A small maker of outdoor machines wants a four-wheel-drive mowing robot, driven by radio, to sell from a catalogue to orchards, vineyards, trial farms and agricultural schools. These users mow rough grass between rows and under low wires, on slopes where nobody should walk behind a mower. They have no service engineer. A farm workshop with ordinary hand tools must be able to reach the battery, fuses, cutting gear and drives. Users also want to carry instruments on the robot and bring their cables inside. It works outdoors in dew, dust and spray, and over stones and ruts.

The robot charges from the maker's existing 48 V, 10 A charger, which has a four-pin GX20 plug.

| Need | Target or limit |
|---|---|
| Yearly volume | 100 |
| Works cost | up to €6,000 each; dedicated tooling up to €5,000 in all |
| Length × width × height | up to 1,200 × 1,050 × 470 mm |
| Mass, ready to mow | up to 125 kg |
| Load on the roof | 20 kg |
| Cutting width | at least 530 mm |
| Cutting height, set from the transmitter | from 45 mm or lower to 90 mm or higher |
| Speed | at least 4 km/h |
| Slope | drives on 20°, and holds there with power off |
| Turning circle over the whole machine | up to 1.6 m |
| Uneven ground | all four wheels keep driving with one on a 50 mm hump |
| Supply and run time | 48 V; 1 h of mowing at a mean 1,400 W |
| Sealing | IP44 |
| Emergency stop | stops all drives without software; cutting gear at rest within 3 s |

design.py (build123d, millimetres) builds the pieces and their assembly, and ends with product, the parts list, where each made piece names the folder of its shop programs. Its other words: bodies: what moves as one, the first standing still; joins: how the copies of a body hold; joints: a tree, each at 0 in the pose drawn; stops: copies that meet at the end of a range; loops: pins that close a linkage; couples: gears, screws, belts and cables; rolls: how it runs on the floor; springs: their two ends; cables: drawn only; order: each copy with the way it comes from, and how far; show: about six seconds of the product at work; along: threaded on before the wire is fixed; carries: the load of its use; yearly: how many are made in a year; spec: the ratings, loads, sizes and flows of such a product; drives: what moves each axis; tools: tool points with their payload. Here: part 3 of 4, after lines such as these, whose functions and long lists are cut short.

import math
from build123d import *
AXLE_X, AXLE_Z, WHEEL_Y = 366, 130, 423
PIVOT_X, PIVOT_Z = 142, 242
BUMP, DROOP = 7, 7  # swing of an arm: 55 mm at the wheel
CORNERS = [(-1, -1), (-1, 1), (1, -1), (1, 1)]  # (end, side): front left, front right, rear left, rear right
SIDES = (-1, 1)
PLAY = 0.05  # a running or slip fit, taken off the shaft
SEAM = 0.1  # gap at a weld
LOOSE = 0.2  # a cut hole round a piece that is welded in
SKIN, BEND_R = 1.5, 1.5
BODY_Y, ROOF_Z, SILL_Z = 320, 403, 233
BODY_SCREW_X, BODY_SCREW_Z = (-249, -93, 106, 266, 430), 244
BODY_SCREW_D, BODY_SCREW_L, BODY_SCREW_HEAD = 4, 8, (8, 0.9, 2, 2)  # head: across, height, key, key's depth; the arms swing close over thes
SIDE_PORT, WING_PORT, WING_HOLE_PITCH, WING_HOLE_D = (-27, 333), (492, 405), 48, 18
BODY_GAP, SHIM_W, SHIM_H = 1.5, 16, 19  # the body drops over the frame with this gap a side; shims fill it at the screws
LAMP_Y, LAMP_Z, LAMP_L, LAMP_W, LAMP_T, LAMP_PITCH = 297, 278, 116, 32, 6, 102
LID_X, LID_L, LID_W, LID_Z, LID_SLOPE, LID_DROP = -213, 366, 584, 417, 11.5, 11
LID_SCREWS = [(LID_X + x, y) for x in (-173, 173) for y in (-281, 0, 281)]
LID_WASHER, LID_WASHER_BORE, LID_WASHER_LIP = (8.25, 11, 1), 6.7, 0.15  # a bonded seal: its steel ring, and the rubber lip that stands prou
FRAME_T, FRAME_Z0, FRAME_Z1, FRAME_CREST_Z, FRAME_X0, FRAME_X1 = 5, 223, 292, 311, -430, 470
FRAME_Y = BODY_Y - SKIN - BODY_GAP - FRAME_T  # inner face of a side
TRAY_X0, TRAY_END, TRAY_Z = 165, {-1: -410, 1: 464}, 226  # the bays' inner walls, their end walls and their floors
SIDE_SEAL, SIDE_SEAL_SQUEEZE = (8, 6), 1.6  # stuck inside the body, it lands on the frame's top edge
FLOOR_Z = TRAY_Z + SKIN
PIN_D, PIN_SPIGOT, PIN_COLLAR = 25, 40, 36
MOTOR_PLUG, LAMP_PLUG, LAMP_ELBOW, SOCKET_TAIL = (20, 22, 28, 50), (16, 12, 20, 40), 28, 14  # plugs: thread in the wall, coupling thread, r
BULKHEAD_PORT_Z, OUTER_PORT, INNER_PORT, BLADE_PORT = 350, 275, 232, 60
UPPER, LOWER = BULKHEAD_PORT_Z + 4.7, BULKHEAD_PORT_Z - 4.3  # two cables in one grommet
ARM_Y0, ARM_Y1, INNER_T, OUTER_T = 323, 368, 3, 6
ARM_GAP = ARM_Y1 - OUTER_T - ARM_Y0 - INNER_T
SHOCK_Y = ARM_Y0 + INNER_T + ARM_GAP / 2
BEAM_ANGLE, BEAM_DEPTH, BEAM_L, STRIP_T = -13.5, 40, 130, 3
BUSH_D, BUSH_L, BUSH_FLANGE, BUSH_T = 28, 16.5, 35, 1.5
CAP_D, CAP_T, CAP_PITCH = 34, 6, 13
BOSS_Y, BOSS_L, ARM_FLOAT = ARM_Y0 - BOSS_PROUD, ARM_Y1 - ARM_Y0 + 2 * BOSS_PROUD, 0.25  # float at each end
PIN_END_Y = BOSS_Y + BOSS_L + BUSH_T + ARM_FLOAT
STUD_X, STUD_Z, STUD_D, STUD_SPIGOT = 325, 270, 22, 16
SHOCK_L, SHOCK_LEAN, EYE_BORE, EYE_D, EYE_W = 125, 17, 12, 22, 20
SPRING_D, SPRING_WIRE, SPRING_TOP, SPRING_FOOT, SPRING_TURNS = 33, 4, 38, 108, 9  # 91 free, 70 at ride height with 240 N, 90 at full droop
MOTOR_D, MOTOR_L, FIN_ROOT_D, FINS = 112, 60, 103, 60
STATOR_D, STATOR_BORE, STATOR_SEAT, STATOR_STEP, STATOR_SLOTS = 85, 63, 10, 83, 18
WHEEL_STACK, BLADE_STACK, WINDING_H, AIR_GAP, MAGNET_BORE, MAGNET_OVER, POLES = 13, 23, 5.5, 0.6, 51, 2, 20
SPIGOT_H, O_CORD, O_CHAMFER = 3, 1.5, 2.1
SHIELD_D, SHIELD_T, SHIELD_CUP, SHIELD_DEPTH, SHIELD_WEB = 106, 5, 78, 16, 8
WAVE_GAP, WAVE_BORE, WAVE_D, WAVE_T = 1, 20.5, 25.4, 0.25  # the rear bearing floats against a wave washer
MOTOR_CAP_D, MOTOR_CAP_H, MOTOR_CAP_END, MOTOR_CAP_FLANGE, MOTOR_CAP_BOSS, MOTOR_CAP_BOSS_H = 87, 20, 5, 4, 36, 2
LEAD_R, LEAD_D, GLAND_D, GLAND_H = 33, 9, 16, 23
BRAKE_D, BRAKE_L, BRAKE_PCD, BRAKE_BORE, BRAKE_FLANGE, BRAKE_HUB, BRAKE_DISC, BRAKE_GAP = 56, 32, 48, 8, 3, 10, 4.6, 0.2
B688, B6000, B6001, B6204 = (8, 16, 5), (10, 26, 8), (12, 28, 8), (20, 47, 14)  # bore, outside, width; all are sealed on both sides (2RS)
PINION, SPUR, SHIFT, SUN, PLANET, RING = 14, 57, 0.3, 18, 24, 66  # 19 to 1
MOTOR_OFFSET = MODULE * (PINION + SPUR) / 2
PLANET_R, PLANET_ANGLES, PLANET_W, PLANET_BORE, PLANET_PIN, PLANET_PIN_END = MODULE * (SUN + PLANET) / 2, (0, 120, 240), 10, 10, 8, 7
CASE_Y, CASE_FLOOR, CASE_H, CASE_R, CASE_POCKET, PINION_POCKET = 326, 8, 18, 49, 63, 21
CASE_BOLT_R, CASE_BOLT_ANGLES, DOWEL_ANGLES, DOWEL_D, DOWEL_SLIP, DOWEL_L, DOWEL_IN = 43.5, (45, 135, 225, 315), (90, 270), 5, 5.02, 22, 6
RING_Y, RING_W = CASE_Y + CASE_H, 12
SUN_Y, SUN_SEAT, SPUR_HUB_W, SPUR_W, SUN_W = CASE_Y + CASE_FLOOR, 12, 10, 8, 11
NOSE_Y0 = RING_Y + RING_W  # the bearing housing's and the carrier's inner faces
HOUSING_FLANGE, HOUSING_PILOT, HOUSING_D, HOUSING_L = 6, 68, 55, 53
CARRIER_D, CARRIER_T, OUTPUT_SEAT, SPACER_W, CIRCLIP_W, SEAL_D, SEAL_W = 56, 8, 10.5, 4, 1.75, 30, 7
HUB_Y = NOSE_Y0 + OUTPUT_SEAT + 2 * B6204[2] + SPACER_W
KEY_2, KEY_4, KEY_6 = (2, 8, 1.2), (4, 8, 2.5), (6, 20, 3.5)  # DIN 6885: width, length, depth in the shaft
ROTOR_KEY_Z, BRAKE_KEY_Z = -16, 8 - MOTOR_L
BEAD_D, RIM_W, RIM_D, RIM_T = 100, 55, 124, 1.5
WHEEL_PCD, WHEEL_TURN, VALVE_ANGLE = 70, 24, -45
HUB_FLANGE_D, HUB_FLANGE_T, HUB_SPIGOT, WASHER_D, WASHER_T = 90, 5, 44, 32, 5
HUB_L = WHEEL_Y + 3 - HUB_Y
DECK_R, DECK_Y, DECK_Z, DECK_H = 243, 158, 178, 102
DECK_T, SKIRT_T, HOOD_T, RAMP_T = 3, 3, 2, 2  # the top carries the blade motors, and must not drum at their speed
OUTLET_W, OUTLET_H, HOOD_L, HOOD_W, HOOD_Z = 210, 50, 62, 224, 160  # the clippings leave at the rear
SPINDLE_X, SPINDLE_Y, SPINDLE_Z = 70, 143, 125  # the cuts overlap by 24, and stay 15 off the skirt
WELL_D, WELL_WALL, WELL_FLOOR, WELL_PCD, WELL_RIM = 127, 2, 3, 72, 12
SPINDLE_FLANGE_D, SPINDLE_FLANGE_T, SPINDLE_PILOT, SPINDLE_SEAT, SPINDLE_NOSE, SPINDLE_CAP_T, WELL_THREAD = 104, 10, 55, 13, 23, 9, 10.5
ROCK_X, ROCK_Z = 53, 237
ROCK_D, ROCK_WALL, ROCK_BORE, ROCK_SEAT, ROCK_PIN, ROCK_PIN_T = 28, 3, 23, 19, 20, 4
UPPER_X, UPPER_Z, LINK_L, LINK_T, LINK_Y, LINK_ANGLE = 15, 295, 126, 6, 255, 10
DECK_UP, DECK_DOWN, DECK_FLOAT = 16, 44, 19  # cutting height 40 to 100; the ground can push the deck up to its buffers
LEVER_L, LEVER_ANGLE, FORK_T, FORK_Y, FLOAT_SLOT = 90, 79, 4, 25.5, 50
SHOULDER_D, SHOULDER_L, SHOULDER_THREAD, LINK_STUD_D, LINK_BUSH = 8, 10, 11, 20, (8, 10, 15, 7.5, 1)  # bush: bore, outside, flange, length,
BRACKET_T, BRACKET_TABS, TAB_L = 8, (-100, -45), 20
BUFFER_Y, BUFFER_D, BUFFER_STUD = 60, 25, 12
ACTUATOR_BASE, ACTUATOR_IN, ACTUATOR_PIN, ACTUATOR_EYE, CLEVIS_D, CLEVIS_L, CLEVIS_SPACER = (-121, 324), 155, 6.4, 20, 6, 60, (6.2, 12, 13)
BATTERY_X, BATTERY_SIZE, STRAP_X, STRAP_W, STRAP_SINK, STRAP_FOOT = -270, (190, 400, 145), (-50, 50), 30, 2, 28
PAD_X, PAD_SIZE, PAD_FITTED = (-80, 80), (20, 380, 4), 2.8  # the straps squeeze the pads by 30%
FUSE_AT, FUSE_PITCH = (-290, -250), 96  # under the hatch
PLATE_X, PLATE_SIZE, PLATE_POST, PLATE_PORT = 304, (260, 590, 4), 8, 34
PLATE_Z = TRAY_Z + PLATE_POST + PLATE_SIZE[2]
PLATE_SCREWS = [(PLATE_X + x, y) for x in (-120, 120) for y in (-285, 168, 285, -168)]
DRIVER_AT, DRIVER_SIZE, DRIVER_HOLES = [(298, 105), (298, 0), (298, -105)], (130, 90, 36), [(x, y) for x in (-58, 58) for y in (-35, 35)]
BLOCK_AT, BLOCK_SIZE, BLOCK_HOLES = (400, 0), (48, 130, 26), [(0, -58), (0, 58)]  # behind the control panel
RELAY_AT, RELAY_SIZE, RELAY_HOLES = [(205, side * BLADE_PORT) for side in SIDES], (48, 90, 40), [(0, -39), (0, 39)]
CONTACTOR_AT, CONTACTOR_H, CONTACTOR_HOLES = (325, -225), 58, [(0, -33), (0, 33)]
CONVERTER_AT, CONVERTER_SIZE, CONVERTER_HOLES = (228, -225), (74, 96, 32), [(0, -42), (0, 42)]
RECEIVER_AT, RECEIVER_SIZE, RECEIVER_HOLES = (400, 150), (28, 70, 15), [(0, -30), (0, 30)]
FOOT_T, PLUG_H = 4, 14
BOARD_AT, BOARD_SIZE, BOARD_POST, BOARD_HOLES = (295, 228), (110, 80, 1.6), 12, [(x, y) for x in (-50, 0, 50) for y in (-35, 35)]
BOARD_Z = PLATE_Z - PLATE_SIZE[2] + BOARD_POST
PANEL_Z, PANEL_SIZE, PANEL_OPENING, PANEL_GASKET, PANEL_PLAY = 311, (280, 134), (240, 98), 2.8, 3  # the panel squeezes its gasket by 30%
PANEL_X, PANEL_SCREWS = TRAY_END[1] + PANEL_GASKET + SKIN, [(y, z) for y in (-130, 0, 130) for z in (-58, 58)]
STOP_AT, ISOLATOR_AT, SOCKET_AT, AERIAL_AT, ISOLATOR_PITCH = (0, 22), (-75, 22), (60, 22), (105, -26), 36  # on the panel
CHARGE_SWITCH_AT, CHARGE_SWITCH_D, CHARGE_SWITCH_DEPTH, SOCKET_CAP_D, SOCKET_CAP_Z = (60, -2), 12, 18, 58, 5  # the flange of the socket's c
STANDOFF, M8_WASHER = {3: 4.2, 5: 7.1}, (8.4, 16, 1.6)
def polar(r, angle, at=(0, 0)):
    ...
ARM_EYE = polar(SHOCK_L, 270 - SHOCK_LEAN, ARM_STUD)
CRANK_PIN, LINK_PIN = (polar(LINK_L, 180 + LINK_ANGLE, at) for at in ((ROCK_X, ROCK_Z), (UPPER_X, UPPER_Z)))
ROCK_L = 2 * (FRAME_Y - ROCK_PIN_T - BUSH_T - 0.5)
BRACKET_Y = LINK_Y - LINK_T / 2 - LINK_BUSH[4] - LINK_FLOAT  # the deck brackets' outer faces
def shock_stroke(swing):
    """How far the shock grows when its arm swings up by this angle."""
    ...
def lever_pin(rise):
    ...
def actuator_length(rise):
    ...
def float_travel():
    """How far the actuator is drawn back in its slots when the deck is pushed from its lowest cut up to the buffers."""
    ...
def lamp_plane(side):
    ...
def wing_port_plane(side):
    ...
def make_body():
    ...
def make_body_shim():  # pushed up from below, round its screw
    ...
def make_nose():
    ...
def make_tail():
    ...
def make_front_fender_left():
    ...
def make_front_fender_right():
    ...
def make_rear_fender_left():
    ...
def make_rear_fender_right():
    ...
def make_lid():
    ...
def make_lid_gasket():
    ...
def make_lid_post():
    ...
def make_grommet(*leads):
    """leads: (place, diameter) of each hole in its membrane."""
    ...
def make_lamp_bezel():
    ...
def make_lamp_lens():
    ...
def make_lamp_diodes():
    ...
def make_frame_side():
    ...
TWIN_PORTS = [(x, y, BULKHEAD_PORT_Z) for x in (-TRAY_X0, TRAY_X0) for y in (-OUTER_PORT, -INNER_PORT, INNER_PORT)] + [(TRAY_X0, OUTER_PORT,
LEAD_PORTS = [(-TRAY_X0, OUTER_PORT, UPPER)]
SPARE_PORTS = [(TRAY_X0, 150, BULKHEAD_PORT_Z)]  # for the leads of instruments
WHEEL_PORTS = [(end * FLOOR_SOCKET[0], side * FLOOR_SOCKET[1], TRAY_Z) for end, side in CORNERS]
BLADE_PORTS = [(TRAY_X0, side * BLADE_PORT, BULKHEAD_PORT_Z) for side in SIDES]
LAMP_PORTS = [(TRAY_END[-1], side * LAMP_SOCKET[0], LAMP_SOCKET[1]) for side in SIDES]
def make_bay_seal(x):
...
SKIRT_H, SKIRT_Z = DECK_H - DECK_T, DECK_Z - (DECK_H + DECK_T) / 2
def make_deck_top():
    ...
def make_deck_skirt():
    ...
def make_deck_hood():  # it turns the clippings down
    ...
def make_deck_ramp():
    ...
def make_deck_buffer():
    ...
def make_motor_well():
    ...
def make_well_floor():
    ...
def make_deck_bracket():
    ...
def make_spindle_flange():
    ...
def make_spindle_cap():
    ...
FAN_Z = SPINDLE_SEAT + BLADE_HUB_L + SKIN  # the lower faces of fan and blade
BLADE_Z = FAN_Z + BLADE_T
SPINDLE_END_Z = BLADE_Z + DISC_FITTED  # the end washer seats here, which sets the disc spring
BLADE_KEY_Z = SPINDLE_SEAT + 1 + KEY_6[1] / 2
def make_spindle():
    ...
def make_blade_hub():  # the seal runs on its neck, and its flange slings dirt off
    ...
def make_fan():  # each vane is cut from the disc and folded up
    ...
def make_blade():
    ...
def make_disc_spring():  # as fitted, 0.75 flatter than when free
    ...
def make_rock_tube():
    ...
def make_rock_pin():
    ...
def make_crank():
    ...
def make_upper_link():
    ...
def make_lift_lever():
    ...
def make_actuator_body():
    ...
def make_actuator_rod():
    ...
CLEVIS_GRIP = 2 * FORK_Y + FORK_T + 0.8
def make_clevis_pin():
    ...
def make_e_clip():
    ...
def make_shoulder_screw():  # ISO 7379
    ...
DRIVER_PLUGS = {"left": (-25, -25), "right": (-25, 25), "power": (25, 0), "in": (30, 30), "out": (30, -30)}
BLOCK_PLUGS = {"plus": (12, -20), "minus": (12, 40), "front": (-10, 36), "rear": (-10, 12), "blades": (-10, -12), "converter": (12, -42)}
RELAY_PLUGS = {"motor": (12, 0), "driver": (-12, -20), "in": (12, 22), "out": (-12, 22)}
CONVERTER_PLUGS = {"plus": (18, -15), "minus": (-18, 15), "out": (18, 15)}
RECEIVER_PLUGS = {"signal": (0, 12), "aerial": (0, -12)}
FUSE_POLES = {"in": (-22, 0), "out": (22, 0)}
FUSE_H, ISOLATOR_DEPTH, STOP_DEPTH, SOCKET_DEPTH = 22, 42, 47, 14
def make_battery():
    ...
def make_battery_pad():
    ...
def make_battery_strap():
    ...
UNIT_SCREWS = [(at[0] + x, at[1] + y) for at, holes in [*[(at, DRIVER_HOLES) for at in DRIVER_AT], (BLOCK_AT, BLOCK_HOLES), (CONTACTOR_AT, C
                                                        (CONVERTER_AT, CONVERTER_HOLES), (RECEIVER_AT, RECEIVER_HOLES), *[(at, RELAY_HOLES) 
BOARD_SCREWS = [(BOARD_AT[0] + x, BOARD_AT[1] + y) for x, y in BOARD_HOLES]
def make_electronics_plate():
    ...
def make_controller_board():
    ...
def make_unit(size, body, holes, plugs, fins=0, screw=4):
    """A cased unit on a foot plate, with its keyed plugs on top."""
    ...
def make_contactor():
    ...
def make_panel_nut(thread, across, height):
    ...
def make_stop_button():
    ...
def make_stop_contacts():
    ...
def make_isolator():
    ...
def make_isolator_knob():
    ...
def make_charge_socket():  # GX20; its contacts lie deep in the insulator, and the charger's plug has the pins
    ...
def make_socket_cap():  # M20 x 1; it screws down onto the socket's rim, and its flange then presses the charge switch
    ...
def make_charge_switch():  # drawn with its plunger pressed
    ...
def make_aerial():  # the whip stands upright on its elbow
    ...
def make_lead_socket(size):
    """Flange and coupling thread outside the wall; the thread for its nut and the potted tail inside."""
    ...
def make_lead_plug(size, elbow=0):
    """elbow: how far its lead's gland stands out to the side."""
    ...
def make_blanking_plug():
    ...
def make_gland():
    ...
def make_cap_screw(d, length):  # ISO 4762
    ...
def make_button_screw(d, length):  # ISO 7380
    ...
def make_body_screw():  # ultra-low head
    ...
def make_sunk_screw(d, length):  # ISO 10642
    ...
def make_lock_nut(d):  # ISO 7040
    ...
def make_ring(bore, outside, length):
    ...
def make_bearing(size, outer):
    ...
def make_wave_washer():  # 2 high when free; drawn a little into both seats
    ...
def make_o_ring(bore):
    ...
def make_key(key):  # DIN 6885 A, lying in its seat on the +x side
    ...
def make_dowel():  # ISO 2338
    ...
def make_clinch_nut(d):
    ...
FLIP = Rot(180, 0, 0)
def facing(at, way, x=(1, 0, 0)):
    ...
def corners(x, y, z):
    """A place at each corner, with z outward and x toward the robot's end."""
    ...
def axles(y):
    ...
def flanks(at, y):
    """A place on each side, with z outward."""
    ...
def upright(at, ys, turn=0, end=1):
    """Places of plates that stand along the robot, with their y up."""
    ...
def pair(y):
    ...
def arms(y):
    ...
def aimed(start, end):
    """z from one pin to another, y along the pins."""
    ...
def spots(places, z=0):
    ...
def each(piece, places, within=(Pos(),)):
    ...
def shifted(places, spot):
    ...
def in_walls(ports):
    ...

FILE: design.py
def lying(key, shaft, z):
    return [Pos(shaft / 2 - key[2], 0, z)]


EYE_X, EYE_Z = PIVOT_X + ARM_EYE[0], PIVOT_Z + ARM_EYE[1]
SHOCKS = [aimed(top.position, foot.position) for top, foot in zip(corners(STUD_X, SHOCK_Y, STUD_Z), corners(EYE_X, SHOCK_Y, EYE_Z))]
WHEEL_MOTORS = shifted(axles(CASE_Y), Pos(MOTOR_OFFSET, 0, 0))
BLADE_MOTORS = [facing((x, y, SPINDLE_Z), (0, 0, -1), (-x, 0, 0)) for x, y in SPINDLES]
MOTORS, ROTORS = WHEEL_MOTORS + BLADE_MOTORS, shifted(WHEEL_MOTORS, Rot(0, 0, 180 / PINION))
AT_STATOR, AT_REAR = Pos(0, 0, -STATOR_SEAT) * FLIP, Pos(0, 0, -MOTOR_L) * FLIP
SHIELDS, SPINDLE_CAPS = shifted(WHEEL_MOTORS, AT_REAR), shifted(BLADE_MOTORS, AT_REAR)
MOTOR_GLANDS = shifted(SHIELDS, Pos(-LEAD_R, 0, SHIELD_T + MOTOR_CAP_H)) + shifted(SPINDLE_CAPS, Pos(-LEAD_R, 0, SPINDLE_CAP_T))
REAR_BEARINGS = shifted(ROTORS, Pos(0, 0, REAR_BEARING_Z)) + shifted(BLADE_MOTORS, Pos(0, 0, -MOTOR_L))
PLANETS = [Pos(*polar(PLANET_R, a)) for a in PLANET_ANGLES]
PLANET_SEATS = shifted(PLANETS, Pos(0, 0, -PLANET_W - PLANET_PLAY) * Rot(0, 0, 180 / PLANET))
SUN_BEARINGS, OUTPUT_BEARINGS = [Pos(0, 0, z) for z in (-B688[2], SUN_TOP_Z)], [Pos(0, 0, OUTPUT_SEAT + z) for z in (0, B6204[2] + SPACER_W)]
RIMS, WHEEL_SCREWS = shifted(axles(WHEEL_Y), Rot(0, 0, WHEEL_TURN)), [polar(WHEEL_PCD / 2, 90 * k) for k in range(4)]
FANS, BLADES = (shifted(BLADE_MOTORS, Pos(0, 0, z) * Rot(0, 0, 90) * FLIP) for z in (FAN_Z, BLADE_Z))
END_WASHERS = axles(HUB_Y + HUB_L - WASHER_T) + shifted(BLADE_MOTORS, Pos(0, 0, SPINDLE_END_Z))
CIRCLIPS = axles(NOSE_Y0 + CIRCLIP_Z + PLAY) + shifted(BLADE_MOTORS, Pos(0, 0, SPINDLE_SEAT + PLAY))
SHAFT_SEALS = axles(NOSE_Y0 + HOUSING_L) + shifted(BLADE_MOTORS, Pos(0, 0, SPINDLE_NOSE))
WALLS = dict(zip((TRAY_END[-1], -TRAY_X0, TRAY_X0, TRAY_END[1]), SIDES * 2))  # x: the way out of its bay
MOTOR_SOCKETS, LAMP_SOCKETS = [facing(at, (0, 0, -1)) for at in WHEEL_PORTS] + in_walls(BLADE_PORTS), in_walls(LAMP_PORTS)
BEHIND_SHEET = Pos(0, 0, -SKIN) * FLIP
SIDE_SEALS = {end: [Pos((end * TRAY_X0 + x) / 2, y, FRAME_Z1 - SIDE_SEAL_SQUEEZE) for y in pair(BODY_Y - SKIN - SIDE_SEAL[0] / 2)] for end, x in TRAY_END.items()}
BAY_SEALS = [facing((x - way * SKIN / 2, 0, FRAME_Z1), (1, 0, 0), (0, 1, 0)) for x, way in WALLS.items()]
ROCK_AT, UPPER_AT = (ROCK_X, ROCK_Z), (UPPER_X, UPPER_Z)
ACTUATOR_PINS = [Vector(x, 0, z) for x, z in (ACTUATOR_BASE, lever_pin(0))]
ACTUATOR = aimed(*ACTUATOR_PINS)
LINK_EYES = [facing((x, side * (LINK_Y - LINK_T / 2), z), (0, -side, 0)) for x, z in (CRANK_PIN, LINK_PIN, UPPER_AT) for side in SIDES]
CLEVISES = [facing(at - Vector(0, FORK_Y + FORK_T / 2, 0), (0, -1, 0)) for at in ACTUATOR_PINS]
LAMPS, LAMP_SCREWS = [lamp_plane(side).location for side in SIDES], [(side * LAMP_PITCH / 2, 0) for side in SIDES]
WING_PORTS = [wing_port_plane(side).location for side in SIDES]
PANEL = facing((PANEL_X, 0, PANEL_Z), (1, 0, 0), (0, 1, 0))
STOP, ISOLATOR, SOCKET, AERIAL, CHARGE_SWITCH = (PANEL * Pos(*at) for at in (STOP_AT, ISOLATOR_AT, SOCKET_AT, AERIAL_AT, CHARGE_SWITCH_AT))

if __name__ == "__main__":
    shoulder_screw, washer, lock_nut = make_shoulder_screw(), make_ring(*M8_WASHER), make_lock_nut(8)
    assembly = Compound(children=[
        *each(make_frame_side(), upright((0, 0), pair(FRAME_Y + FRAME_T / 2))),  # Frame side
        Pos() * make_battery_tray(),  # Battery tray-1
        Pos() * make_electronics_tray(),  # Electronics tray-1
        *each(make_cross_tube(), [facing((end * PIVOT_X, 0, PIVOT_Z), (0, 1, 0)) for end in SIDES]),  # Cross tube
        *each(make_actuator_lug(), upright((-PIVOT_X, PIVOT_Z), pair(FORK_Y))),  # Actuator lug
        *each(make_pivot_pin(), corners(PIVOT_X, FRAME_Y + FRAME_T, PIVOT_Z)),  # Pivot pin
        *each(make_shock_stud(), corners(STUD_X, FRAME_Y + FRAME_T, STUD_Z)),  # Shock stud
        *each(make_link_stud(), flanks(UPPER_AT, FRAME_Y), [FLIP]),  # Link stud
        upright((0, 0), [0])[0] * make_tow_lug(),  # Tow lug-1

        *each(make_clinch_nut(5), spots(STRAP_SCREWS + FUSE_SCREWS, TRAY_Z), [FLIP]),  # Tray nut
        *each(make_ring(5, STANDOFF[5], PLATE_POST), spots(PLATE_SCREWS, TRAY_Z)),  # Plate standoff
        *each(make_grommet((LOWER - BULKHEAD_PORT_Z, LEAD_D), (UPPER - BULKHEAD_PORT_Z, 8)), in_walls(TWIN_PORTS)),  # Twin grommet
        *each(make_grommet((0, LEAD_D)), in_walls(LEAD_PORTS)),  # Lead grommet
        *each(make_bay_seal(TRAY_X0), BAY_SEALS[:3]),  # Bay seal
        BAY_SEALS[3] * make_bay_seal(TRAY_END[1]),  # Rear bay seal-1
        *each(make_lead_socket(MOTOR_PLUG), MOTOR_SOCKETS),  # Motor socket
        *each(make_panel_nut(MOTOR_PLUG[0], 24, 5), MOTOR_SOCKETS, [BEHIND_SHEET]),  # Motor socket nut
        *each(make_lead_plug(MOTOR_PLUG), MOTOR_SOCKETS),  # Motor plug
        *each(make_lead_socket(LAMP_PLUG), LAMP_SOCKETS),  # Lamp socket
        *each(make_panel_nut(LAMP_PLUG[0], 19, 5), LAMP_SOCKETS, [BEHIND_SHEET]),  # Lamp socket nut
        *each(make_lead_plug(LAMP_PLUG, LAMP_ELBOW), LAMP_SOCKETS),  # Lamp plug

        Pos() * make_body(),  # Body-1
        Pos() * make_nose(),  # Nose-1
        Pos() * make_tail(),  # Tail-1
        Pos() * make_front_fender_left(),  # Front fender left-1
        Pos() * make_front_fender_right(),  # Front fender right-1
        Pos() * make_rear_fender_left(),  # Rear fender left-1
        Pos() * make_rear_fender_right(),  # Rear fender right-1
        *each(make_lid_post(), spots(LID_SCREWS, ROOF_Z)),  # Lid post
        Pos(LID_X, 0, ROOF_Z) * make_lid_gasket(),  # Lid gasket-1
        Pos(LID_X, 0, LID_Z) * make_lid(),  # Lid-1
        *each(make_ring(*LID_WASHER), spots(LID_SCREWS, LID_Z)),  # Lid washer
        *each(make_ring(LID_WASHER_BORE, LID_WASHER[0], LID_WASHER[2] + 2 * LID_WASHER_LIP), spots(LID_SCREWS, LID_Z - LID_WASHER_LIP)),  # Lid washer lip
        *each(make_cap_screw(6, 12), spots(LID_SCREWS, LID_Z + LID_WASHER[2])),  # Lid screw
        *each(make_side_seal(-1), SIDE_SEALS[-1]),  # Side seal
        *each(make_side_seal(1), SIDE_SEALS[1]),  # Rear side seal
        *each(make_body_shim(), upright((0, BODY_SCREW_Z), pair(BODY_Y - SKIN - BODY_GAP / 2)), spots((x, 0) for x in BODY_SCREW_X)),  # Body shim
        *each(make_body_screw(), flanks((0, BODY_SCREW_Z), BODY_Y), spots((x, 0) for x in BODY_SCREW_X)),  # Body screw
        *each(make_grommet(), flanks(SIDE_PORT, BODY_Y) + WING_PORTS + in_walls(SPARE_PORTS)),  # Blind grommet
        *each(make_lamp_bezel(), LAMPS),  # Lamp bezel
        *each(make_lamp_lens(), LAMPS, [Pos(0, 0, LAMP_T)]),  # Lamp lens
        *each(make_lamp_diodes(), LAMPS, [Pos(0, 0, LAMP_T)]),  # Lamp diodes
        *each(make_clinch_nut(3), LAMPS, shifted(spots(LAMP_SCREWS, -SKIN), FLIP)),  # Lamp nut
        *each(make_button_screw(3, 10), LAMPS, spots(LAMP_SCREWS, LAMP_T)),  # Lamp screw

        *each(make_arm_inner_plate(), arms(ARM_Y0 + INNER_T / 2)),  # Arm inner plate
        *each(make_arm_outer_plate(), arms(ARM_Y1 - OUTER_T / 2)),  # Arm outer plate
        *each(make_arm_strip(), arms(SHOCK_Y), shifted(spots(on_beam(STRIP_START + STRIP_L / 2, y) for y in pair((BEAM_DEPTH - STRIP_T) / 2)), Rot(0, 0, BEAM_ANGLE) * Rot(90, 0, 0))),  # Arm strip
        *each(make_arm_boss(), corners(PIVOT_X, BOSS_Y, PIVOT_Z)),  # Arm boss
        *each(make_bush(PIN_D, BUSH_D, BUSH_FLANGE), corners(PIVOT_X, BOSS_Y, PIVOT_Z), [FLIP, Pos(0, 0, BOSS_L)]),  # Pivot bush
        *each(make_pivot_cap(), corners(PIVOT_X, PIN_END_Y, PIVOT_Z)),  # Pivot cap
        *each(make_cap_screw(6, 16), corners(PIVOT_X, PIN_END_Y + CAP_T, PIVOT_Z), spots((x, 0) for x in pair(CAP_PITCH / 2))),  # Pivot screw
        *each(make_shock_body(), SHOCKS),  # Shock body
        *each(make_shock_rod(), SHOCKS),  # Shock rod
        *each(make_shock_spring(), SHOCKS, [Pos(0, 0, SPRING_TOP)]),  # Shock spring
        *each(make_shock_sleeve(), corners(EYE_X, ARM_Y0 + INNER_T, EYE_Z), [Pos(), Pos(0, 0, ARM_GAP) * FLIP]),  # Shock sleeve
        *each(make_button_screw(8, 55), corners(EYE_X, ARM_Y1, EYE_Z)),  # Shock bolt
        *each(lock_nut, corners(EYE_X, ARM_Y0, EYE_Z), [FLIP]),  # Shock nut
        *each(washer, corners(STUD_X, SHOCK_Y + EYE_W / 2 + SEAM, STUD_Z)),  # Stud washer
        *each(make_cap_screw(8, 16), corners(STUD_X, SHOCK_Y + EYE_W / 2 + SEAM + M8_WASHER[2], STUD_Z)),  # Stud screw

        *each(make_motor_housing(), MOTORS),  # Motor housing
        *each(make_o_ring(STATOR_STEP), MOTORS, [Pos(0, 0, -0.65)]),  # Front O-ring
        *each(make_o_ring(STATOR_D), MOTORS, [Pos(0, 0, 0.65 - MOTOR_L)]),  # Rear O-ring
        *each(make_bearing(B6000, outer=True), REAR_BEARINGS),  # Rear bearing outer
        *each(make_bearing(B6000, outer=False), REAR_BEARINGS),  # Rear bearing inner
        *each(make_wave_washer(), REAR_BEARINGS, [Pos(0, 0, -WAVE_GAP / 2)]),  # Wave washer
        *each(make_cap_screw(4, 75), SHIELDS + SPINDLE_CAPS, spots(TIE_HOLES, SPINDLE_CAP_T)),  # Tie screw
        *each(make_gland(), MOTOR_GLANDS),  # Motor gland
        *each(make_stator(WHEEL_STACK), WHEEL_MOTORS, [AT_STATOR]),  # Wheel stator
        *each(make_windings(WHEEL_STACK), WHEEL_MOTORS, [AT_STATOR]),  # Wheel windings
        *each(make_hall_board(), WHEEL_MOTORS, [AT_STATOR * Pos(0, 0, WHEEL_STACK + WINDING_H)]),  # Wheel Hall board
        *each(make_magnets(WHEEL_STACK), ROTORS, [AT_STATOR]),  # Wheel rotor
        *each(make_rotor_shaft(), ROTORS),  # Rotor shaft
        *each(make_rotor_hub(), ROTORS),  # Rotor hub
        *each(make_key(KEY_4), ROTORS, lying(KEY_4, B6001[0], ROTOR_KEY_Z)),  # Rotor key
        *each(make_bearing(B6001, outer=True), ROTORS, [Pos(0, 0, ROTOR_HUB_Z[1])]),  # Pinion bearing outer
        *each(make_bearing(B6001, outer=False), ROTORS, [Pos(0, 0, ROTOR_HUB_Z[1])]),  # Pinion bearing inner
        *each(make_end_shield(), SHIELDS),  # End shield
        *each(make_brake_body(), SHIELDS, [Pos(0, 0, -SHIELD_DEPTH)]),  # Brake
        *each(make_brake_release(), SHIELDS, [Pos(0, 0, BRAKE_L - SHIELD_DEPTH)]),  # Brake release
        *each(make_brake_disc(), ROTORS, [AT_REAR * Pos(0, 0, BRAKE_FLANGE + BRAKE_GAP - SHIELD_DEPTH)]),  # Brake disc
        *each(make_key(KEY_2), ROTORS, lying(KEY_2, BRAKE_BORE, BRAKE_KEY_Z)),  # Brake key
        *each(make_cap_screw(3, 40), SHIELDS, spots(BRAKE_HOLES, BRAKE_L - SHIELD_DEPTH)),  # Brake screw
        *each(make_o_ring(STATOR_STEP), SHIELDS, [Pos(0, 0, SHIELD_T - (CAP_RECESS + CAP_SPIGOT) / 2)]),  # Cap O-ring
        *each(make_motor_cap(), SHIELDS, [Pos(0, 0, SHIELD_T)]),  # Motor cap
        *each(make_blanking_plug(), SHIELDS, [Pos(0, 0, SHIELD_T + MOTOR_CAP_H + MOTOR_CAP_BOSS_H)]),  # Release plug

        *each(make_gear_case(), axles(CASE_Y)),  # Gear case
        *each(make_dowel(), axles(RING_Y - DOWEL_IN), spots(DOWELS)),  # Dowel
        *each(make_sun_shaft(), axles(SUN_Y)),  # Sun shaft
        *each(make_key(KEY_4), axles(SUN_Y), lying(KEY_4, SUN_SEAT, SUN_TEETH_Z - SPUR_HUB_W / 2)),  # Spur key
        *each(make_spur_wheel(), axles(SUN_Y + SUN_TEETH_Z - SPUR_HUB_W)),  # Spur wheel
        *each(make_bearing(B688, outer=True), axles(SUN_Y), SUN_BEARINGS),  # Sun bearing outer
        *each(make_bearing(B688, outer=False), axles(SUN_Y), SUN_BEARINGS),  # Sun bearing inner
        *each(make_ring_gear(), axles(RING_Y)),  # Ring gear
        *each(make_carrier(), axles(NOSE_Y0)),  # Carrier
        *each(make_planet_pin(), axles(NOSE_Y0), PLANETS),  # Planet pin
        *each(make_planet(), axles(NOSE_Y0), PLANET_SEATS),  # Planet
        *each(make_ring(PLANET_PIN, PLANET_BORE, PLANET_W), axles(NOSE_Y0), PLANET_SEATS),  # Planet bush
        *each(make_bearing_housing(), axles(NOSE_Y0)),  # Bearing housing
        *each(make_bearing(B6204, outer=True), axles(NOSE_Y0), OUTPUT_BEARINGS),  # Output bearing outer
        *each(make_bearing(B6204, outer=False), axles(NOSE_Y0), OUTPUT_BEARINGS),  # Output bearing inner
        *each(make_inner_spacer(), axles(NOSE_Y0 + OUTPUT_SEAT + B6204[2])),  # Inner spacer
        *each(make_outer_spacer(), axles(NOSE_Y0 + OUTPUT_SEAT + B6204[2])),  # Outer spacer
        *each(make_circlip(), CIRCLIPS),  # Circlip
        *each(make_shaft_seal(), SHAFT_SEALS, [FLIP]),  # Shaft seal
        *each(make_sunk_screw(4, 25), axles(NOSE_Y0 + HOUSING_FLANGE), spots(GEAR_SCREWS)),  # Gear screw
        *each(make_cap_screw(6, 35), axles(ARM_Y1), spots(CASE_BOLTS)),  # Case screw

        *each(make_key(KEY_6), axles(NOSE_Y0), lying(KEY_6, B6204[0], HUB_KEY_Z)),  # Hub key
        *each(make_wheel_hub(), axles(HUB_Y)),  # Wheel hub
        *each(make_end_washer(), END_WASHERS),  # End washer
        *each(make_sunk_screw(6, 20), END_WASHERS, [Pos(0, 0, WASHER_T)]),  # End screw
        *each(make_rim_half(), RIMS, [Rot(0, 0, 2 * VALVE_ANGLE) * FLIP, Pos()]),  # Rim half
        *each(make_tyre(), RIMS),  # Tyre
        *each(make_inner_tube(), RIMS, [Rot(0, 0, VALVE_ANGLE)]),  # Inner tube
        *each(washer, RIMS, spots(WHEEL_SCREWS, RIM_T)),  # Wheel washer
        *each(make_cap_screw(8, 20), RIMS, spots(WHEEL_SCREWS, RIM_T + M8_WASHER[2])),  # Wheel screw
        *each(lock_nut, RIMS, shifted(spots(WHEEL_SCREWS, -RIM_T - HUB_FLANGE_T), FLIP)),  # Wheel nut

        Pos(0, 0, DECK_Z) * make_deck_top(),  # Deck top-1
        *each(make_deck_skirt(), [Pos(0, 0, SKIRT_Z)], [Pos(), FLIP]),  # Deck skirt
        Pos(DECK_R, 0, HOOD_Z) * make_deck_hood(),  # Deck hood-1
        Pos(-DECK_R, 0, DECK_Z - DECK_H) * make_deck_ramp(),  # Deck ramp-1
        *each(make_deck_buffer(), spots(BUFFERS, DECK_Z)),  # Deck buffer
        *each(make_lock_nut(6), spots(BUFFERS, DECK_Z - DECK_T), [FLIP]),  # Buffer nut
        *each(make_motor_well(), spots(SPINDLES, WELL_Z)),  # Motor well
        *each(make_well_floor(), spots(SPINDLES, WELL_Z)),  # Well floor
        *each(make_deck_bracket(), upright((0, DECK_Z), pair(BRACKET_Y - BRACKET_T / 2))),  # Deck bracket
        *each(make_spindle_flange(), BLADE_MOTORS),  # Spindle flange
        *each(make_spindle_cap(), SPINDLE_CAPS),  # Spindle cap
        *each(make_stator(BLADE_STACK), BLADE_MOTORS, [AT_STATOR]),  # Blade stator
        *each(make_windings(BLADE_STACK), BLADE_MOTORS, [AT_STATOR]),  # Blade windings
        *each(make_hall_board(), BLADE_MOTORS, [AT_STATOR * Pos(0, 0, BLADE_STACK + WINDING_H)]),  # Blade Hall board
        *each(make_magnets(BLADE_STACK), BLADE_MOTORS, [AT_STATOR]),  # Blade rotor
        *each(make_spindle(), BLADE_MOTORS),  # Spindle
        *each(make_bearing(B6204, outer=True), BLADE_MOTORS, [Pos(0, 0, SPINDLE_SEAT - B6204[2])]),  # Spindle bearing outer
        *each(make_bearing(B6204, outer=False), BLADE_MOTORS, [Pos(0, 0, SPINDLE_SEAT - B6204[2])]),  # Spindle bearing inner
        *each(make_cap_screw(5, 10), BLADE_MOTORS, spots(WELL_SCREWS, SPINDLE_FLANGE_T + WELL_FLOOR)),  # Well screw
        *each(make_key(KEY_6), BLADE_MOTORS, lying(KEY_6, B6204[0], BLADE_KEY_Z)),  # Blade key
        *each(make_blade_hub(), BLADE_MOTORS, [Pos(0, 0, SPINDLE_SEAT)]),  # Blade hub
        *each(make_fan(), FANS),  # Fan
        *each(make_blade(), BLADES),  # Blade
        *each(make_disc_spring(), BLADES, [FLIP]),  # Disc spring

        *each(make_rock_tube(), upright(ROCK_AT, [0])),  # Rock tube
        *each(make_crank(), upright(ROCK_AT, pair(LINK_Y), 180 + LINK_ANGLE)),  # Crank
        *each(make_lift_lever(), upright(ROCK_AT, pair(FORK_Y), LEVER_ANGLE)),  # Lift lever
        *each(make_bush(ROCK_PIN, ROCK_BORE, 30), flanks(ROCK_AT, ROCK_L / 2)),  # Rock bush
        *each(make_rock_pin(), flanks(ROCK_AT, FRAME_Y), [FLIP]),  # Rock pin
        *each(make_button_screw(8, 20), flanks(ROCK_AT, FRAME_Y + FRAME_T)),  # Rock screw
        *each(make_upper_link(), upright(UPPER_AT, pair(LINK_Y), 180 + LINK_ANGLE)),  # Upper link
        *each(make_bush(*LINK_BUSH), LINK_EYES),  # Link bush
        *each(shoulder_screw, flanks(UPPER_AT, BRACKET_Y), [FLIP]),  # Link screw
        *each(shoulder_screw, flanks(CRANK_PIN, BRACKET_Y + SHOULDER_L) + flanks(LINK_PIN, BRACKET_Y + SHOULDER_L)),  # Deck screw
        ACTUATOR * make_actuator_body(),  # Actuator-1
        ACTUATOR * Pos(0, 0, actuator_length(0)) * make_actuator_rod(),  # Actuator rod-1
        *each(make_clevis_pin(), CLEVISES),  # Clevis pin
        *each(make_ring(*CLEVIS_SPACER), [facing(at, (0, side, 0)) for at in ACTUATOR_PINS for side in SIDES], [Pos(0, 0, ACTUATOR_EYE / 2 + LOOSE)]),  # Clevis spacer
        *each(make_e_clip(), CLEVISES, [Pos(0, 0, -CLEVIS_GRIP - 0.72) * Rot(0, 0, -90)]),  # E-clip

        *each(make_battery_pad(), [Pos(BATTERY_X + x, 0, FLOOR_Z) for x in PAD_X]),  # Battery pad
        Pos(BATTERY_X, 0, FLOOR_Z + PAD_FITTED) * make_battery(),  # Battery-1
        *each(make_battery_strap(), [Pos(BATTERY_X + x, 0, FLOOR_Z) for x in STRAP_X]),  # Battery strap
        *each(make_button_screw(5, 6), spots(STRAP_SCREWS, FLOOR_Z + SKIN)),  # Strap screw
        *each(make_cap_screw(5, 8), spots(FUSE_SCREWS, FLOOR_Z + FOOT_T)),  # Fuse screw
        Pos(*FUSE_AT, FLOOR_Z) * make_unit((112, 36, FUSE_H), (80, 36), [(x, 0) for x in pair(FUSE_PITCH / 2)], FUSE_POLES, screw=5),  # Main fuse-1
        Pos(PLATE_X, 0, PLATE_Z) * make_electronics_plate(),  # Electronics plate-1
        *each(make_cap_screw(5, 10), spots(PLATE_SCREWS, PLATE_Z)),  # Plate screw
        *each(make_unit(DRIVER_SIZE, (104, 90), DRIVER_HOLES, DRIVER_PLUGS, fins=11), spots(DRIVER_AT, PLATE_Z)),  # Motor driver
        Pos(*BLOCK_AT, PLATE_Z) * make_unit(BLOCK_SIZE, (48, 102), BLOCK_HOLES, BLOCK_PLUGS),  # Fuse block-1
        Pos(*CONTACTOR_AT, PLATE_Z) * make_contactor(),  # Contactor-1
        *each(make_unit(RELAY_SIZE, (48, 66), RELAY_HOLES, RELAY_PLUGS, fins=5), spots(RELAY_AT, PLATE_Z)),  # Brake relay
        Pos(*CONVERTER_AT, PLATE_Z) * make_unit(CONVERTER_SIZE, (74, 72), CONVERTER_HOLES, CONVERTER_PLUGS, fins=7),  # Converter-1
        Pos(*RECEIVER_AT, PLATE_Z) * make_unit(RECEIVER_SIZE, (28, 48), RECEIVER_HOLES, RECEIVER_PLUGS),  # Receiver-1
        *each(make_cap_screw(4, 8), spots(UNIT_SCREWS, PLATE_Z + FOOT_T)),  # Unit screw
        *each(make_ring(3, STANDOFF[3], BOARD_POST), spots(BOARD_SCREWS, BOARD_Z - BOARD_POST)),  # Board standoff
        Pos(*BOARD_AT, BOARD_Z) * make_controller_board(),  # Controller board-1
        *each(make_cap_screw(3, 8), spots(BOARD_SCREWS, BOARD_Z + BOARD_SIZE[2])),  # Board screw
        *each(make_clinch_nut(4), [PANEL * Pos(0, 0, -2 * SKIN - PANEL_GASKET)], shifted(spots(PANEL_SCREWS), FLIP)),  # Panel nut
        PANEL * Pos(0, 0, -SKIN - PANEL_GASKET) * make_panel_gasket(),  # Panel gasket-1
        PANEL * make_control_panel(),  # Control panel-1
        *each(make_button_screw(4, 10), [PANEL], spots(PANEL_SCREWS)),  # Panel screw
        STOP * make_stop_button(),  # Stop button-1
        STOP * BEHIND_SHEET * make_panel_nut(22, 27, 6),  # Stop nut-1
        STOP * make_stop_contacts(),  # Stop contacts-1
        ISOLATOR * make_isolator(),  # Isolator-1
        ISOLATOR * make_panel_nut(22, 27, 6),  # Isolator nut-1
        ISOLATOR * Pos(0, 0, 14) * make_isolator_knob(),  # Isolator knob-1
        SOCKET * make_charge_socket(),  # Charge socket-1
        SOCKET * make_panel_nut(20, 23, 3),  # Socket nut-1
        SOCKET * make_socket_cap(),  # Socket cap-1
        CHARGE_SWITCH * make_charge_switch(),  # Charge switch-1
        CHARGE_SWITCH * BEHIND_SHEET * make_panel_nut(CHARGE_SWITCH_D, 14, 3),  # Charge switch nut-1
        AERIAL * make_aerial(),  # Aerial-1
        AERIAL * BEHIND_SHEET * make_panel_nut(6, 8, 2.5),  # Aerial nut-1
    ])


# The product
EACH = {"Arm strip": 2, "Pivot bush": 2, "Pivot screw": 2, "Shock sleeve": 2, "Tie screw": 4, "Brake screw": 3, "Dowel": 2, "Sun bearing outer": 2, "Sun bearing inner": 2,
        "Planet pin": 3, "Planet": 3, "Planet bush": 3, "Output bearing outer": 2, "Output bearing inner": 2, "Case screw": 4, "Rim half": 2, "Wheel washer": 4, "Wheel screw": 4,
        "Wheel nut": 4, "Gear screw": 2, "Well screw": 4, "Clevis spacer": 2, "Lamp nut": 2, "Lamp screw": 2, "Body screw": len(BODY_SCREW_X), "Body shim": len(BODY_SCREW_X)}  # copies in one corner, motor or side
CORNER_NAMES, SIDE_NAMES = ("front left", "front right", "rear left", "rear right"), ("left", "right")
X, Y, Z = Vector(1, 0, 0), Vector(0, 1, 0), Vector(0, 0, 1)


def of(k, *names):
    """The copies of these pieces that belong to corner, motor or side k."""
    return [f"{name}-{k * EACH.get(name, 1) + i + 1}" for name in names for i in range(EACH.get(name, 1))]


def every(count, *names):
    return [f"{name}-{i + 1}" for name in names for i in range(count)]


def xyz(vector):
    return [round(v, 4) for v in vector]


def made(material, finish, *names):
    return {name: {"folder": name.lower().replace(" ", "_"), "material": material, "finish": finish} for name in names}


def standard(size, *names, **more):
    return {name: {"bought": size, **more} for name in names}


def bought(what, parts, **more):
    """parts: name -> (material, finish, grams) and, if it has one, its thread."""
    return {name: {"bought": what, "material": material, "finish": finish, "grams": grams, **more, **({"threads": threads} if threads else {})}
            for name, (material, finish, grams, *threads) in parts.items()}


def thread(male, d, pitch, start, end):
    return {"male": male, "d": d, "pitch": pitch, "from": [0, 0, start], "to": [0, 0, end]}

def key(size, *names):
    return bought(f"shaft key DIN 6885, round ends, {size[0]} x {size[0]} x {size[1]}", {name: ("steel C45", "bright steel", round(size[0] ** 2 * size[1] * 0.0074, 1)) for name in names})


def coupling(name, size, contacts, socket, plug):
    return {**bought(f"circular connector M{size[0]}, panel, keyed, {contacts}, IP67, with its gasket",
                     {f"{name} socket": ("pa6 and brass", "black plastic", socket, thread(True, size[0], 1.5, 0, -8), thread(True, size[1], 1, 3, 12)),
                      f"{name} socket nut": ("pa6", "black plastic", 2, thread(False, size[0], 1.5, 0, 5))}),
            **bought(f"circular cable plug M{size[1]}, keyed, {contacts}, IP67", {f"{name} plug": ("pa6 and brass", "black plastic", plug, thread(False, size[1], 1, 4, 12))})}


def motor(name, stack, torque, stator, windings, rotor):
    return bought(f"frameless torque motor {STATOR_D} x {stack}, bore {MAGNET_BORE}, 48 V, {torque}, Hall sensors and thermistor",
                  {f"{name} stator": ("laminated silicon steel", "steel", stator), f"{name} windings": ("copper, potted", "copper", windings),
                   f"{name} rotor": ("steel ring with neodymium magnets", "nickel", rotor), f"{name} Hall board": ("glass-epoxy board", "green", 3.5)})


SHEET, PLATE, ALLOY, GEAR_STEEL, SILVER, BLACK, ORANGE = "steel DC01", "mild steel S235", "aluminium 6061-T6", "case-hardening steel 16MnCr5", "#c4bfba paint", "black paint", "#e8500f paint"
BUSH = "mild steel strip with sintered bronze and PTFE lining", "tin-plated steel"
PIECES = {
    **made(SHEET, SILVER, "Body", "Nose", "Tail", "Front fender left", "Front fender right", "Rear fender left", "Rear fender right", "Lid", "Control panel"),
    **made(PLATE, SILVER, "Lid post"),
    **made("foam", "black", "Lid gasket", "Battery pad", "Panel gasket"),
    **made(SHEET, BLACK, "Battery tray", "Electronics tray", "Battery strap", "Deck top", "Deck skirt", "Deck hood", "Deck ramp"),
    **made(SHEET, "zinc steel", "Fan", "Body shim"),
    **made(PLATE, BLACK, "Frame side", "Cross tube", "Actuator lug", "Link stud", "Tow lug", "Arm inner plate", "Arm outer plate", "Arm strip", "Arm boss", "Motor well", "Well floor",
           "Deck bracket", "Crank", "Lift lever", "Upper link"),
    **made("structural steel S355", BLACK, "Rock tube"),
    **made("stainless steel 304", BLACK, "Pivot pin", "Shock stud"),
    **made("steel C45", BLACK, "Pivot cap", "End washer"),
    **made("steel C45", ORANGE, "Wheel hub"),
    **made("steel C45", "nickel", "Blade hub"),
    **made("stainless steel 303", "stainless steel", "Shock sleeve", "Rock pin"),
    **made("steel C45", "steel", "Inner spacer", "Outer spacer", "Spindle"),
    **made("alloy steel 42CrMo4", "steel", "Spur wheel", "Carrier"),
    **made("alloy steel 42CrMo4", BLACK, "Ring gear"),
    **made(GEAR_STEEL, "steel", "Rotor shaft", "Sun shaft", "Planet", "Planet pin"),
    **made("wear steel 450 HB", BLACK, "Blade"),
    **made("aluminium 6063-T6", "aluminium", "Motor housing"),
    **made(ALLOY, "aluminium", "End shield", "Motor cap", "Rotor hub", "Spindle flange", "Spindle cap", "Gear case", "Bearing housing"),
    **made("aluminium 5052-H32", "aluminium", "Electronics plate"),
    **made("FR4", "green", "Controller board"),
    **made("pa6", "black plastic", "Socket cap"),
    **standard("ISO4762 M3x8", "Board screw"), **standard("ISO4762 M3x40", "Brake screw"), **standard("ISO4762 M4x8", "Unit screw"),
    **standard("ISO4762 M4x75", "Tie screw"), **standard("ISO4762 M5x8", "Fuse screw"), **standard("ISO4762 M5x10", "Plate screw", "Well screw"), **standard("ISO7380 M5x6", "Strap screw"),
    **standard("ISO4762 M6x12", "Lid screw", finish="stainless steel"), **standard("ISO4762 M6x16", "Pivot screw", finish="stainless steel"),
    **standard("ISO4762 M6x35", "Case screw", finish="blackened steel"), **standard("ISO10642 M6x20", "End screw", finish="blackened steel"),
    **standard("ISO7380 M3x10", "Lamp screw", finish="stainless steel"),
    **standard("ISO7380 M4x10", "Panel screw", finish="stainless steel"), **standard("ISO10642 M4x25", "Gear screw"), **standard("ISO4762 M8x20", "Wheel screw", finish="stainless steel"),
    **standard("ISO4762 M8x16", "Stud screw", finish="stainless steel"), **standard("ISO7380 M8x20", "Rock screw", finish="stainless steel"), **standard("ISO7380 M8x55", "Shock bolt", finish="blackened steel"),
    **standard("ISO7040 M6", "Buffer nut"), **standard("ISO7040 M8", "Shock nut", "Wheel nut"), **standard("ISO7089 M8", "Stud washer", "Wheel washer"),
    **standard(f"ISO2338 {DOWEL_D}x{DOWEL_L}", "Dowel"), **standard("DIN6799 5", "E-clip"), **standard("CLINCH M3", "Lamp nut"), **standard("CLINCH M4", "Panel nut"), **standard("CLINCH M5", "Tray nut"),
    **standard(f"STANDOFF M5x{PLATE_POST}", "Plate standoff"), **standard(f"STANDOFF M3x{BOARD_POST}", "Board standoff"),
    **standard(f"ORING {STATOR_STEP}x{O_CORD}", "Front O-ring", "Cap O-ring"), **standard(f"ORING {STATOR_D}x{O_CORD}", "Rear O-ring"),
    **{f"{name} bearing {ring}": {"bought": f"BEARING {size}"} for name, size in (("Sun", 688), ("Rear", 6000), ("Pinion", 6001), ("Spindle", 6204), ("Output", 6204)) for ring in ("outer", "inner")},
    **key(KEY_2, "Brake key"), **key(KEY_4, "Rotor key", "Spur key"), **key(KEY_6, "Blade key", "Hub key"),
    **bought("flanged composite bush 25 x 28 x 16.5, flange 35", {"Pivot bush": (*BUSH, 19.4)}),
    **bought("flanged composite bush 20 x 23 x 16.5, flange 30", {"Rock bush": (*BUSH, 15.9)}),
    **bought("flanged composite bush 8 x 10 x 7.5, flange 15", {"Link bush": (*BUSH, 2.3)}),
    **bought("wrapped composite bush 8 x 10 x 10", {"Planet bush": (*BUSH, 2.1)}),
    **bought("bore circlip DIN 472 47 x 1.75, groove 49.5 x 1.85", {"Circlip": ("spring steel", "blackened spring steel", 6.5)}, flexible=True),
    **bought("wave washer for a 26 mm bearing bore, 20.5 x 25.4 x 0.25, 2 high", {"Wave washer": ("spring steel", "blackened spring steel", 0.35)}, flexible=True),
    **bought("disc spring DIN 2093 B, 40 x 20.4 x 1.5, 2620 N, zinc flake", {"Disc spring": ("spring steel 51CrV4", "zinc steel", 11)}),
    **bought("bonded seal M6, 6.7 x 11 x 1, nitrile", {"Lid washer": ("stainless steel", "stainless steel", 0.32), "Lid washer lip": ("rubber", "black rubber", 0.02)}),
    **bought("rotary shaft seal 30 x 47 x 7, type A, nbr", {"Shaft seal": ("rubber", "black rubber", 15.8)}),
    **bought("shoulder screw 8 x 10, M6, ISO 7379, stainless A2",
             {name: ("stainless steel", "stainless steel", 11, thread(True, 6, 1, -SHOULDER_L, -SHOULDER_L - SHOULDER_THREAD)) for name in ("Link screw", "Deck screw")}),
    **bought("ultra-low head screw M4 x 8, head 8 x 0.9, hexagon socket 2", {"Body screw": ("steel", "blackened steel", 1, thread(True, BODY_SCREW_D, 0.7, 0, -BODY_SCREW_L))}),
    **bought("grooved clevis pin 6 x 60, hardened stainless", {"Clevis pin": ("stainless steel 420", "stainless steel", 14.5)}),
    **bought("nylon spacer 6.2 x 12 x 13", {"Clevis spacer": ("pa6", "black plastic", 1.2)}),
    **bought("rubber stop buffer 25 x 30, M6 stud 12 mm", {"Deck buffer": ("rubber on a steel plate", "black rubber", 26, thread(True, 6, 1, 0, -BUFFER_STUD))}),
    **bought("nylon cable gland M16 x 1.5 for a 9 mm lead, IP68", {"Motor gland": ("pa6", "black plastic", 6.4, thread(True, GLAND_D, 1.5, 0, -7))}),
    **bought("nylon blanking plug M16 x 1.5 with its O-ring, IP68", {"Release plug": ("pa6", "light grey plastic", 2, thread(True, GLAND_D, 1.5, 0, -6))}),
    **coupling("Motor", MOTOR_PLUG, "3 x 30 A and 9 x 5 A", 22, 30), **coupling("Lamp", LAMP_PLUG, "2 x 4 A", 9, 16),
    **bought("rubber grommet, split, for a 27 mm hole and two leads, 27 x 19, 1.5 mm panel", {"Twin grommet": ("rubber", "black rubber", 4.2)}, flexible=True),
    **bought("rubber grommet, split, for a 27 mm hole and one lead, 27 x 19, 1.5 mm panel", {"Lead grommet": ("rubber", "black rubber", 4.2)}, flexible=True),
    **bought("rubber grommet, blind, for a 27 mm hole, 27 x 19, 1.5 mm panel", {"Blind grommet": ("rubber", "black rubber", 4.3)}, flexible=True),
    **bought("self-adhesive EPDM edge seal with a hollow bulb, for 1.5 mm sheet, cut from the roll", {name: ("rubber EPDM", "black rubber", 70) for name in ("Bay seal", "Rear bay seal")}, flexible=True),
    **bought("foam strip 8 x 6, closed-cell EPDM, cut from the roll", {"Side seal": ("foam", "black", 1.7), "Rear side seal": ("foam", "black", 2.1)}),
    **bought("LED marker lamp 24 V 3 W, 116 x 32, IP67", {"Lamp bezel": ("aluminium", "black paint", 52), "Lamp lens": ("PC", "clear", 9), "Lamp diodes": ("LED board with reflectors", "chrome", 6)}),
    **bought("coil-over shock absorber, 125 between PTFE-bushed eyes, spring 11.6 N/mm", {"Shock body": ("steel", "chrome", 190), "Shock rod": ("steel", "chrome", 115), "Shock spring": ("spring steel", "black paint", 81)}),
    **bought("pneumatic tyre 3.00-4 with tube on a split rim, 260 x 86, 150 kg", {"Tyre": ("rubber", "#2c2c2e rubber", 900), "Inner tube": ("rubber", "black rubber", 180), "Rim half": ("pressed steel", ORANGE, 215)}),
    **motor("Wheel", WHEEL_STACK, "1.4 N m at 2400 rpm", 164, 168, 120), **motor("Blade", BLADE_STACK, "2.4 N m at 3000 rpm", 290, 170, 191),
    **bought("spring-applied brake 1.2 N m, 24 V 9 W, bore 8, 56 x 32, flange, with hand release",
             {"Brake": ("mild steel S235", "zinc steel", 355), "Brake disc": ("steel hub, aluminium disc with linings", "black linings", 25), "Brake release": ("mild steel S235", "zinc steel", 9)}),
    **bought("electric linear actuator 24 V 1.5 A, 1500 N, 6 mm/s, stroke 50, self-locking, with end switches and a 10k potentiometer",
             {"Actuator": ("aluminium and zinc", "aluminium", 673), "Actuator rod": ("stainless steel", "chrome", 217)}),
    **bought("LiFePO4 battery pack 48 V 30 Ah, 100 A lasting and 150 A peak, with handles, protection board, thermistor and a fused 10 A charge port that blocks current out",
             {"Battery": ("cells in a steel case", "#24466e paint", 14000)}),
    **bought("bolt-down fuse 125 A 58 V in a covered holder", {"Main fuse": ("pa6", "black plastic", 110)}),
    **bought("dual brushless motor driver 48 V, 2 x 30 A, CAN, with brake terminals", {"Motor driver": ("aluminium", "black anodised aluminium", 480)}),
    **bought("covered fuse block 58 V with return bar, 150 A, 2 x 50 A and 70 A", {"Fuse block": ("pa6 and copper", "grey plastic", 210)}),
    **bought("sealed DC contactor 150 A with precharge resistor, coil 24 V 4 W", {"Contactor": ("pa6 and copper", "black plastic", 220)}),
    **bought("dynamic brake relay, 3 changeover contacts 40 A 60 V, normally closed onto 3 x 0.75 ohm, coil 24 V 2 W", {"Brake relay": ("aluminium", "aluminium", 210)}),
    **bought("DC converter 48 V to 24 V 5 A, fused input, potted", {"Converter": ("aluminium", "aluminium", 270)}),
    **bought("radio receiver 2.4 GHz, SBUS, 5 V 0.1 A", {"Receiver": ("ABS", "black plastic", 22)}),
    **bought("mushroom emergency stop, latching, 22 mm hole, 2 NC, 10 A",
             {"Stop button": ("pa6", "red plastic", 28, thread(True, 22, 1.5, 0, -13)), "Stop nut": ("pa6", "grey plastic", 4, thread(False, 22, 1.5, 0, 6)), "Stop contacts": ("pa6", "grey plastic", 28)}),
    **bought("battery isolator switch 48 V 150 A", {"Isolator": ("pa6 and copper", "black plastic", 150, thread(True, 22, 1.5, 0, 14)), "Isolator nut": ("pa6", "black plastic", 3, thread(False, 22, 1.5, 0, 6)),
                                                    "Isolator knob": ("pa6", "red plastic", 12)}),
    **bought("charge socket GX20, 4 female contacts, 10 A", {"Charge socket": ("zinc", "nickel", 19, thread(True, 20, 1, 0, 11.5)), "Socket nut": ("brass", "nickel", 4, thread(False, 20, 1, 0, 3))}),
    **bought("plunger switch M12 x 1 for a panel, closed only while pressed, 24 V 2 A, IP67, with its gasket",
             {"Charge switch": ("pa6 and brass", "black plastic", 8, thread(True, CHARGE_SWITCH_D, 1, 0, -10)), "Charge switch nut": ("brass", "nickel", 1.5, thread(False, CHARGE_SWITCH_D, 1, 0, 3))}),
    **bought("panel aerial 2.4 GHz, right-angled", {"Aerial": ("TPE over brass", "black plastic", 12, thread(True, 6, 0.75, 0, -12)), "Aerial nut": ("brass", "brass", 0.6, thread(False, 6, 0.75, 0, 2.5))}),
}
PIECES["Inner tube"]["flexible"] = True

bodies, joins, joints, stops, loops, couples, springs, drives = {"frame": []}, [], [], [], [], [], [], []


def join(how, k, *pairs):
    """Joins the copies of two pieces in unit k: one to one, or one to all."""
    for a, b in pairs:
        first, second = of(k, a), of(k, b)
        joins.extend([first[i % len(first)], second[i % len(second)], how] for i in range(max(len(first), len(second))))


def hinge(name, on, at, axis, copies, **more):
    bodies[name] = copies
    joints.append({"name": name, "type": "hinge", "on": on, "moves": name, "at": xyz(at), "axis": xyz(axis), **more})


def slide(name, on, place, copies, travel, **more):
    bodies[name] = copies
    joints.append({"name": name, "type": "slide", "on": on, "moves": name, "at": xyz(place.position), "axis": xyz(place.z_axis.direction), "range": xyz(travel), **more})


def loop(first, second, at):
    loops.append({"between": [first, second], "at": xyz(at), "axis": xyz(Y)})


def motor_shell(k):
    return of(k, "Motor housing", "Front O-ring", "Rear O-ring", "Rear bearing outer", "Wave washer", "Tie screw", "Motor gland")


for k, ((end, side), name) in enumerate(zip(CORNERS, CORNER_NAMES)):
    arm, wheel, sun, rotor, shock, rod = (f"{name} {link}" for link in ("arm", "wheel", "sun", "rotor", "shock", "shock rod"))
    axle, sun_outers = axles(NOSE_Y0)[k], of(k, "Sun bearing outer")
    hinge(arm, "frame", corners(PIVOT_X, SHOCK_Y, PIVOT_Z)[k].position, Y * -end, motor_shell(k) + sun_outers[:1] + of(
        k, "Arm inner plate", "Arm outer plate", "Arm strip", "Arm boss", "Pivot bush", "Shock sleeve", "Shock bolt", "Shock nut", "Wheel stator", "Wheel windings", "Wheel Hall board",
        "Pinion bearing outer", "End shield", "Brake", "Brake release", "Brake screw", "Cap O-ring", "Motor cap", "Release plug", "Gear case", "Dowel", "Ring gear", "Bearing housing",
        "Output bearing outer", "Outer spacer", "Circlip", "Shaft seal", "Gear screw", "Case screw"), range=[-DROOP, BUMP], holds_by="load")  # its spring holds it against the ground's load
    hinge(wheel, arm, axle.position, -Y, sun_outers[1:] + of(k, "Carrier", "Planet pin", "Output bearing inner", "Inner spacer", "Hub key", "Wheel hub", "End washer", "End screw",
                                                             "Rim half", "Tyre", "Inner tube", "Wheel washer", "Wheel screw", "Wheel nut"))
    hinge(sun, arm, axles(SUN_Y)[k].position, -Y, of(k, "Sun shaft", "Spur key", "Spur wheel", "Sun bearing inner"))
    hinge(rotor, arm, WHEEL_MOTORS[k].position, -Y, of(k, "Rotor shaft", "Rotor hub", "Rotor key", "Wheel rotor", "Pinion bearing inner", "Rear bearing inner", "Brake disc", "Brake key"))
    for i, (planet, bush) in enumerate(zip(of(k, "Planet"), of(k, "Planet bush"))):
        hinge(f"{name} planet {i + 1}", wheel, (axle * PLANET_SEATS[i]).position, -Y, [planet, bush])
        couples.append({"follows": f"{name} planet {i + 1}", "drive": wheel, "ratio": -RING / PLANET, "between": [planet, *of(k, "Ring gear")], "planet": True})
    couples += [{"follows": sun, "drive": wheel, "ratio": 1 + RING / SUN, "between": of(k, "Sun shaft", "Planet")[:2], "planet": True},
                {"follows": rotor, "drive": sun, "ratio": -SPUR / PINION, "between": of(k, "Rotor shaft", "Spur wheel")}]
    drives.append({"joint": wheel, "by": of(k, "Wheel stator", "Wheel rotor"), "rated": 24, "peak": 55, "speed": 600, "brake": True})
    hinge(shock, "frame", SHOCKS[k].position, Y, of(k, "Shock body", "Shock spring"))
    slide(rod, shock, SHOCKS[k], of(k, "Shock rod"), (shock_stroke(BUMP), shock_stroke(-DROOP)))
    loop(rod, arm, corners(EYE_X, SHOCK_Y, EYE_Z)[k].position)
    stops += [{"joint": arm, "at": swing, "between": of(k, "Shock body", "Shock rod")} for swing in (-DROOP, BUMP)]
    springs.append({"copy": of(k, "Shock spring")[0], "from": [shock, xyz((SHOCKS[k] * Pos(0, 0, SPRING_TOP)).position)], "to": [rod, xyz((SHOCKS[k] * Pos(0, 0, SPRING_FOOT)).position)]})
    join("weld", k, *[(plate, rest) for plate in ("Arm inner plate", "Arm outer plate") for rest in ("Arm boss", "Arm strip")])
    # Bushes, dowels and seals are sold oversize for their seats, and are drawn at their nominal size
    join("press", k, ("Pivot bush", "Arm boss"), ("Planet bush", "Planet"), ("Planet pin", "Carrier"), ("Dowel", "Gear case"), ("Spur wheel", "Sun shaft"), ("Rotor hub", "Rotor shaft"),
         ("Sun bearing inner", "Sun shaft"), ("Pinion bearing inner", "Rotor shaft"), ("Rear bearing inner", "Rotor shaft"), ("Output bearing inner", "Carrier"),
         ("Pinion bearing outer", "Gear case"), ("Output bearing outer", "Bearing housing"), ("Shaft seal", "Bearing housing"))
    join("glue", k, ("Wheel stator", "Motor housing"), ("Wheel rotor", "Rotor hub"))
    join("glue", k, ("End screw", "Carrier"), ("Gear screw", "Gear case"), ("Pivot screw", "Pivot pin"), ("Stud screw", "Shock stud"), ("Case screw", "Gear case"),
         ("Tie screw", "Gear case"), ("Brake screw", "End shield"))  # thread locker
    join("snap", k, ("Circlip", "Bearing housing"))
    joins += [[pin, *of(k % 2, "Frame side"), "weld"] for pin in of(k, "Pivot pin", "Shock stud")] + [[*of(k, "Pivot pin"), *of(k // 2, "Cross tube"), "weld"]]

LINK_BUSHES = every(len(LINK_EYES), "Link bush")
LIFT_RANGE, FLOAT_RANGE = xyz(actuator_length(rise) - actuator_length(0) for rise in (-DECK_DOWN, DECK_UP)), xyz((0, float_travel()))
hinge("rock tube", "frame", (ROCK_X, 0, ROCK_Z), Y, ["Rock tube-1", *every(2, "Crank", "Lift lever", "Rock bush", "Link bush"), *of(1, "Clevis pin", "Clevis spacer", "E-clip")])
hinge("deck", "rock tube", (CRANK_PIN[0], 0, CRANK_PIN[1]), Y, [
    *every(1, "Deck top", "Deck hood", "Deck ramp"), *motor_shell(4), *motor_shell(5), *of(4, "Circlip", "Shaft seal"), *of(5, "Circlip", "Shaft seal"), *every(8, "Well screw"), *every(4, "Deck screw"),
    *every(2, "Deck skirt", "Deck buffer", "Buffer nut", "Motor well", "Well floor", "Deck bracket", "Spindle flange", "Spindle cap", "Blade stator", "Blade windings", "Blade Hall board", "Spindle bearing outer")])
bodies["actuator"] = of(0, "Actuator", "Clevis pin", "Clevis spacer", "E-clip")
joints.append({"name": "float", "type": "turn-slide", "on": "frame", "moves": "actuator", "at": xyz(ACTUATOR.position), "axis": xyz(X), "about": xyz(Y),
               "range": {"slide": FLOAT_RANGE}, "after": {"lift": LIFT_RANGE[0]}, "holds_by": "load"})  # a pin in its slots: the ground pushes the deck up, and it falls back
slide("lift", "actuator", ACTUATOR, ["Actuator rod-1"], LIFT_RANGE, after={"float.slide": 0})
loop("lift", "rock tube", ACTUATOR_PINS[1])
stops += [{"joint": "float.slide", "at": at, "between": copies} for at, copies in zip(FLOAT_RANGE, (["Clevis pin-1", "Actuator lug-1"], ["Deck buffer-1", "Cross tube-1"]))]
drives.append({"joint": "lift", "by": ["Actuator-1", "Actuator rod-1"], "rated": 1500, "peak": 1500, "speed": 6, "brake": True})
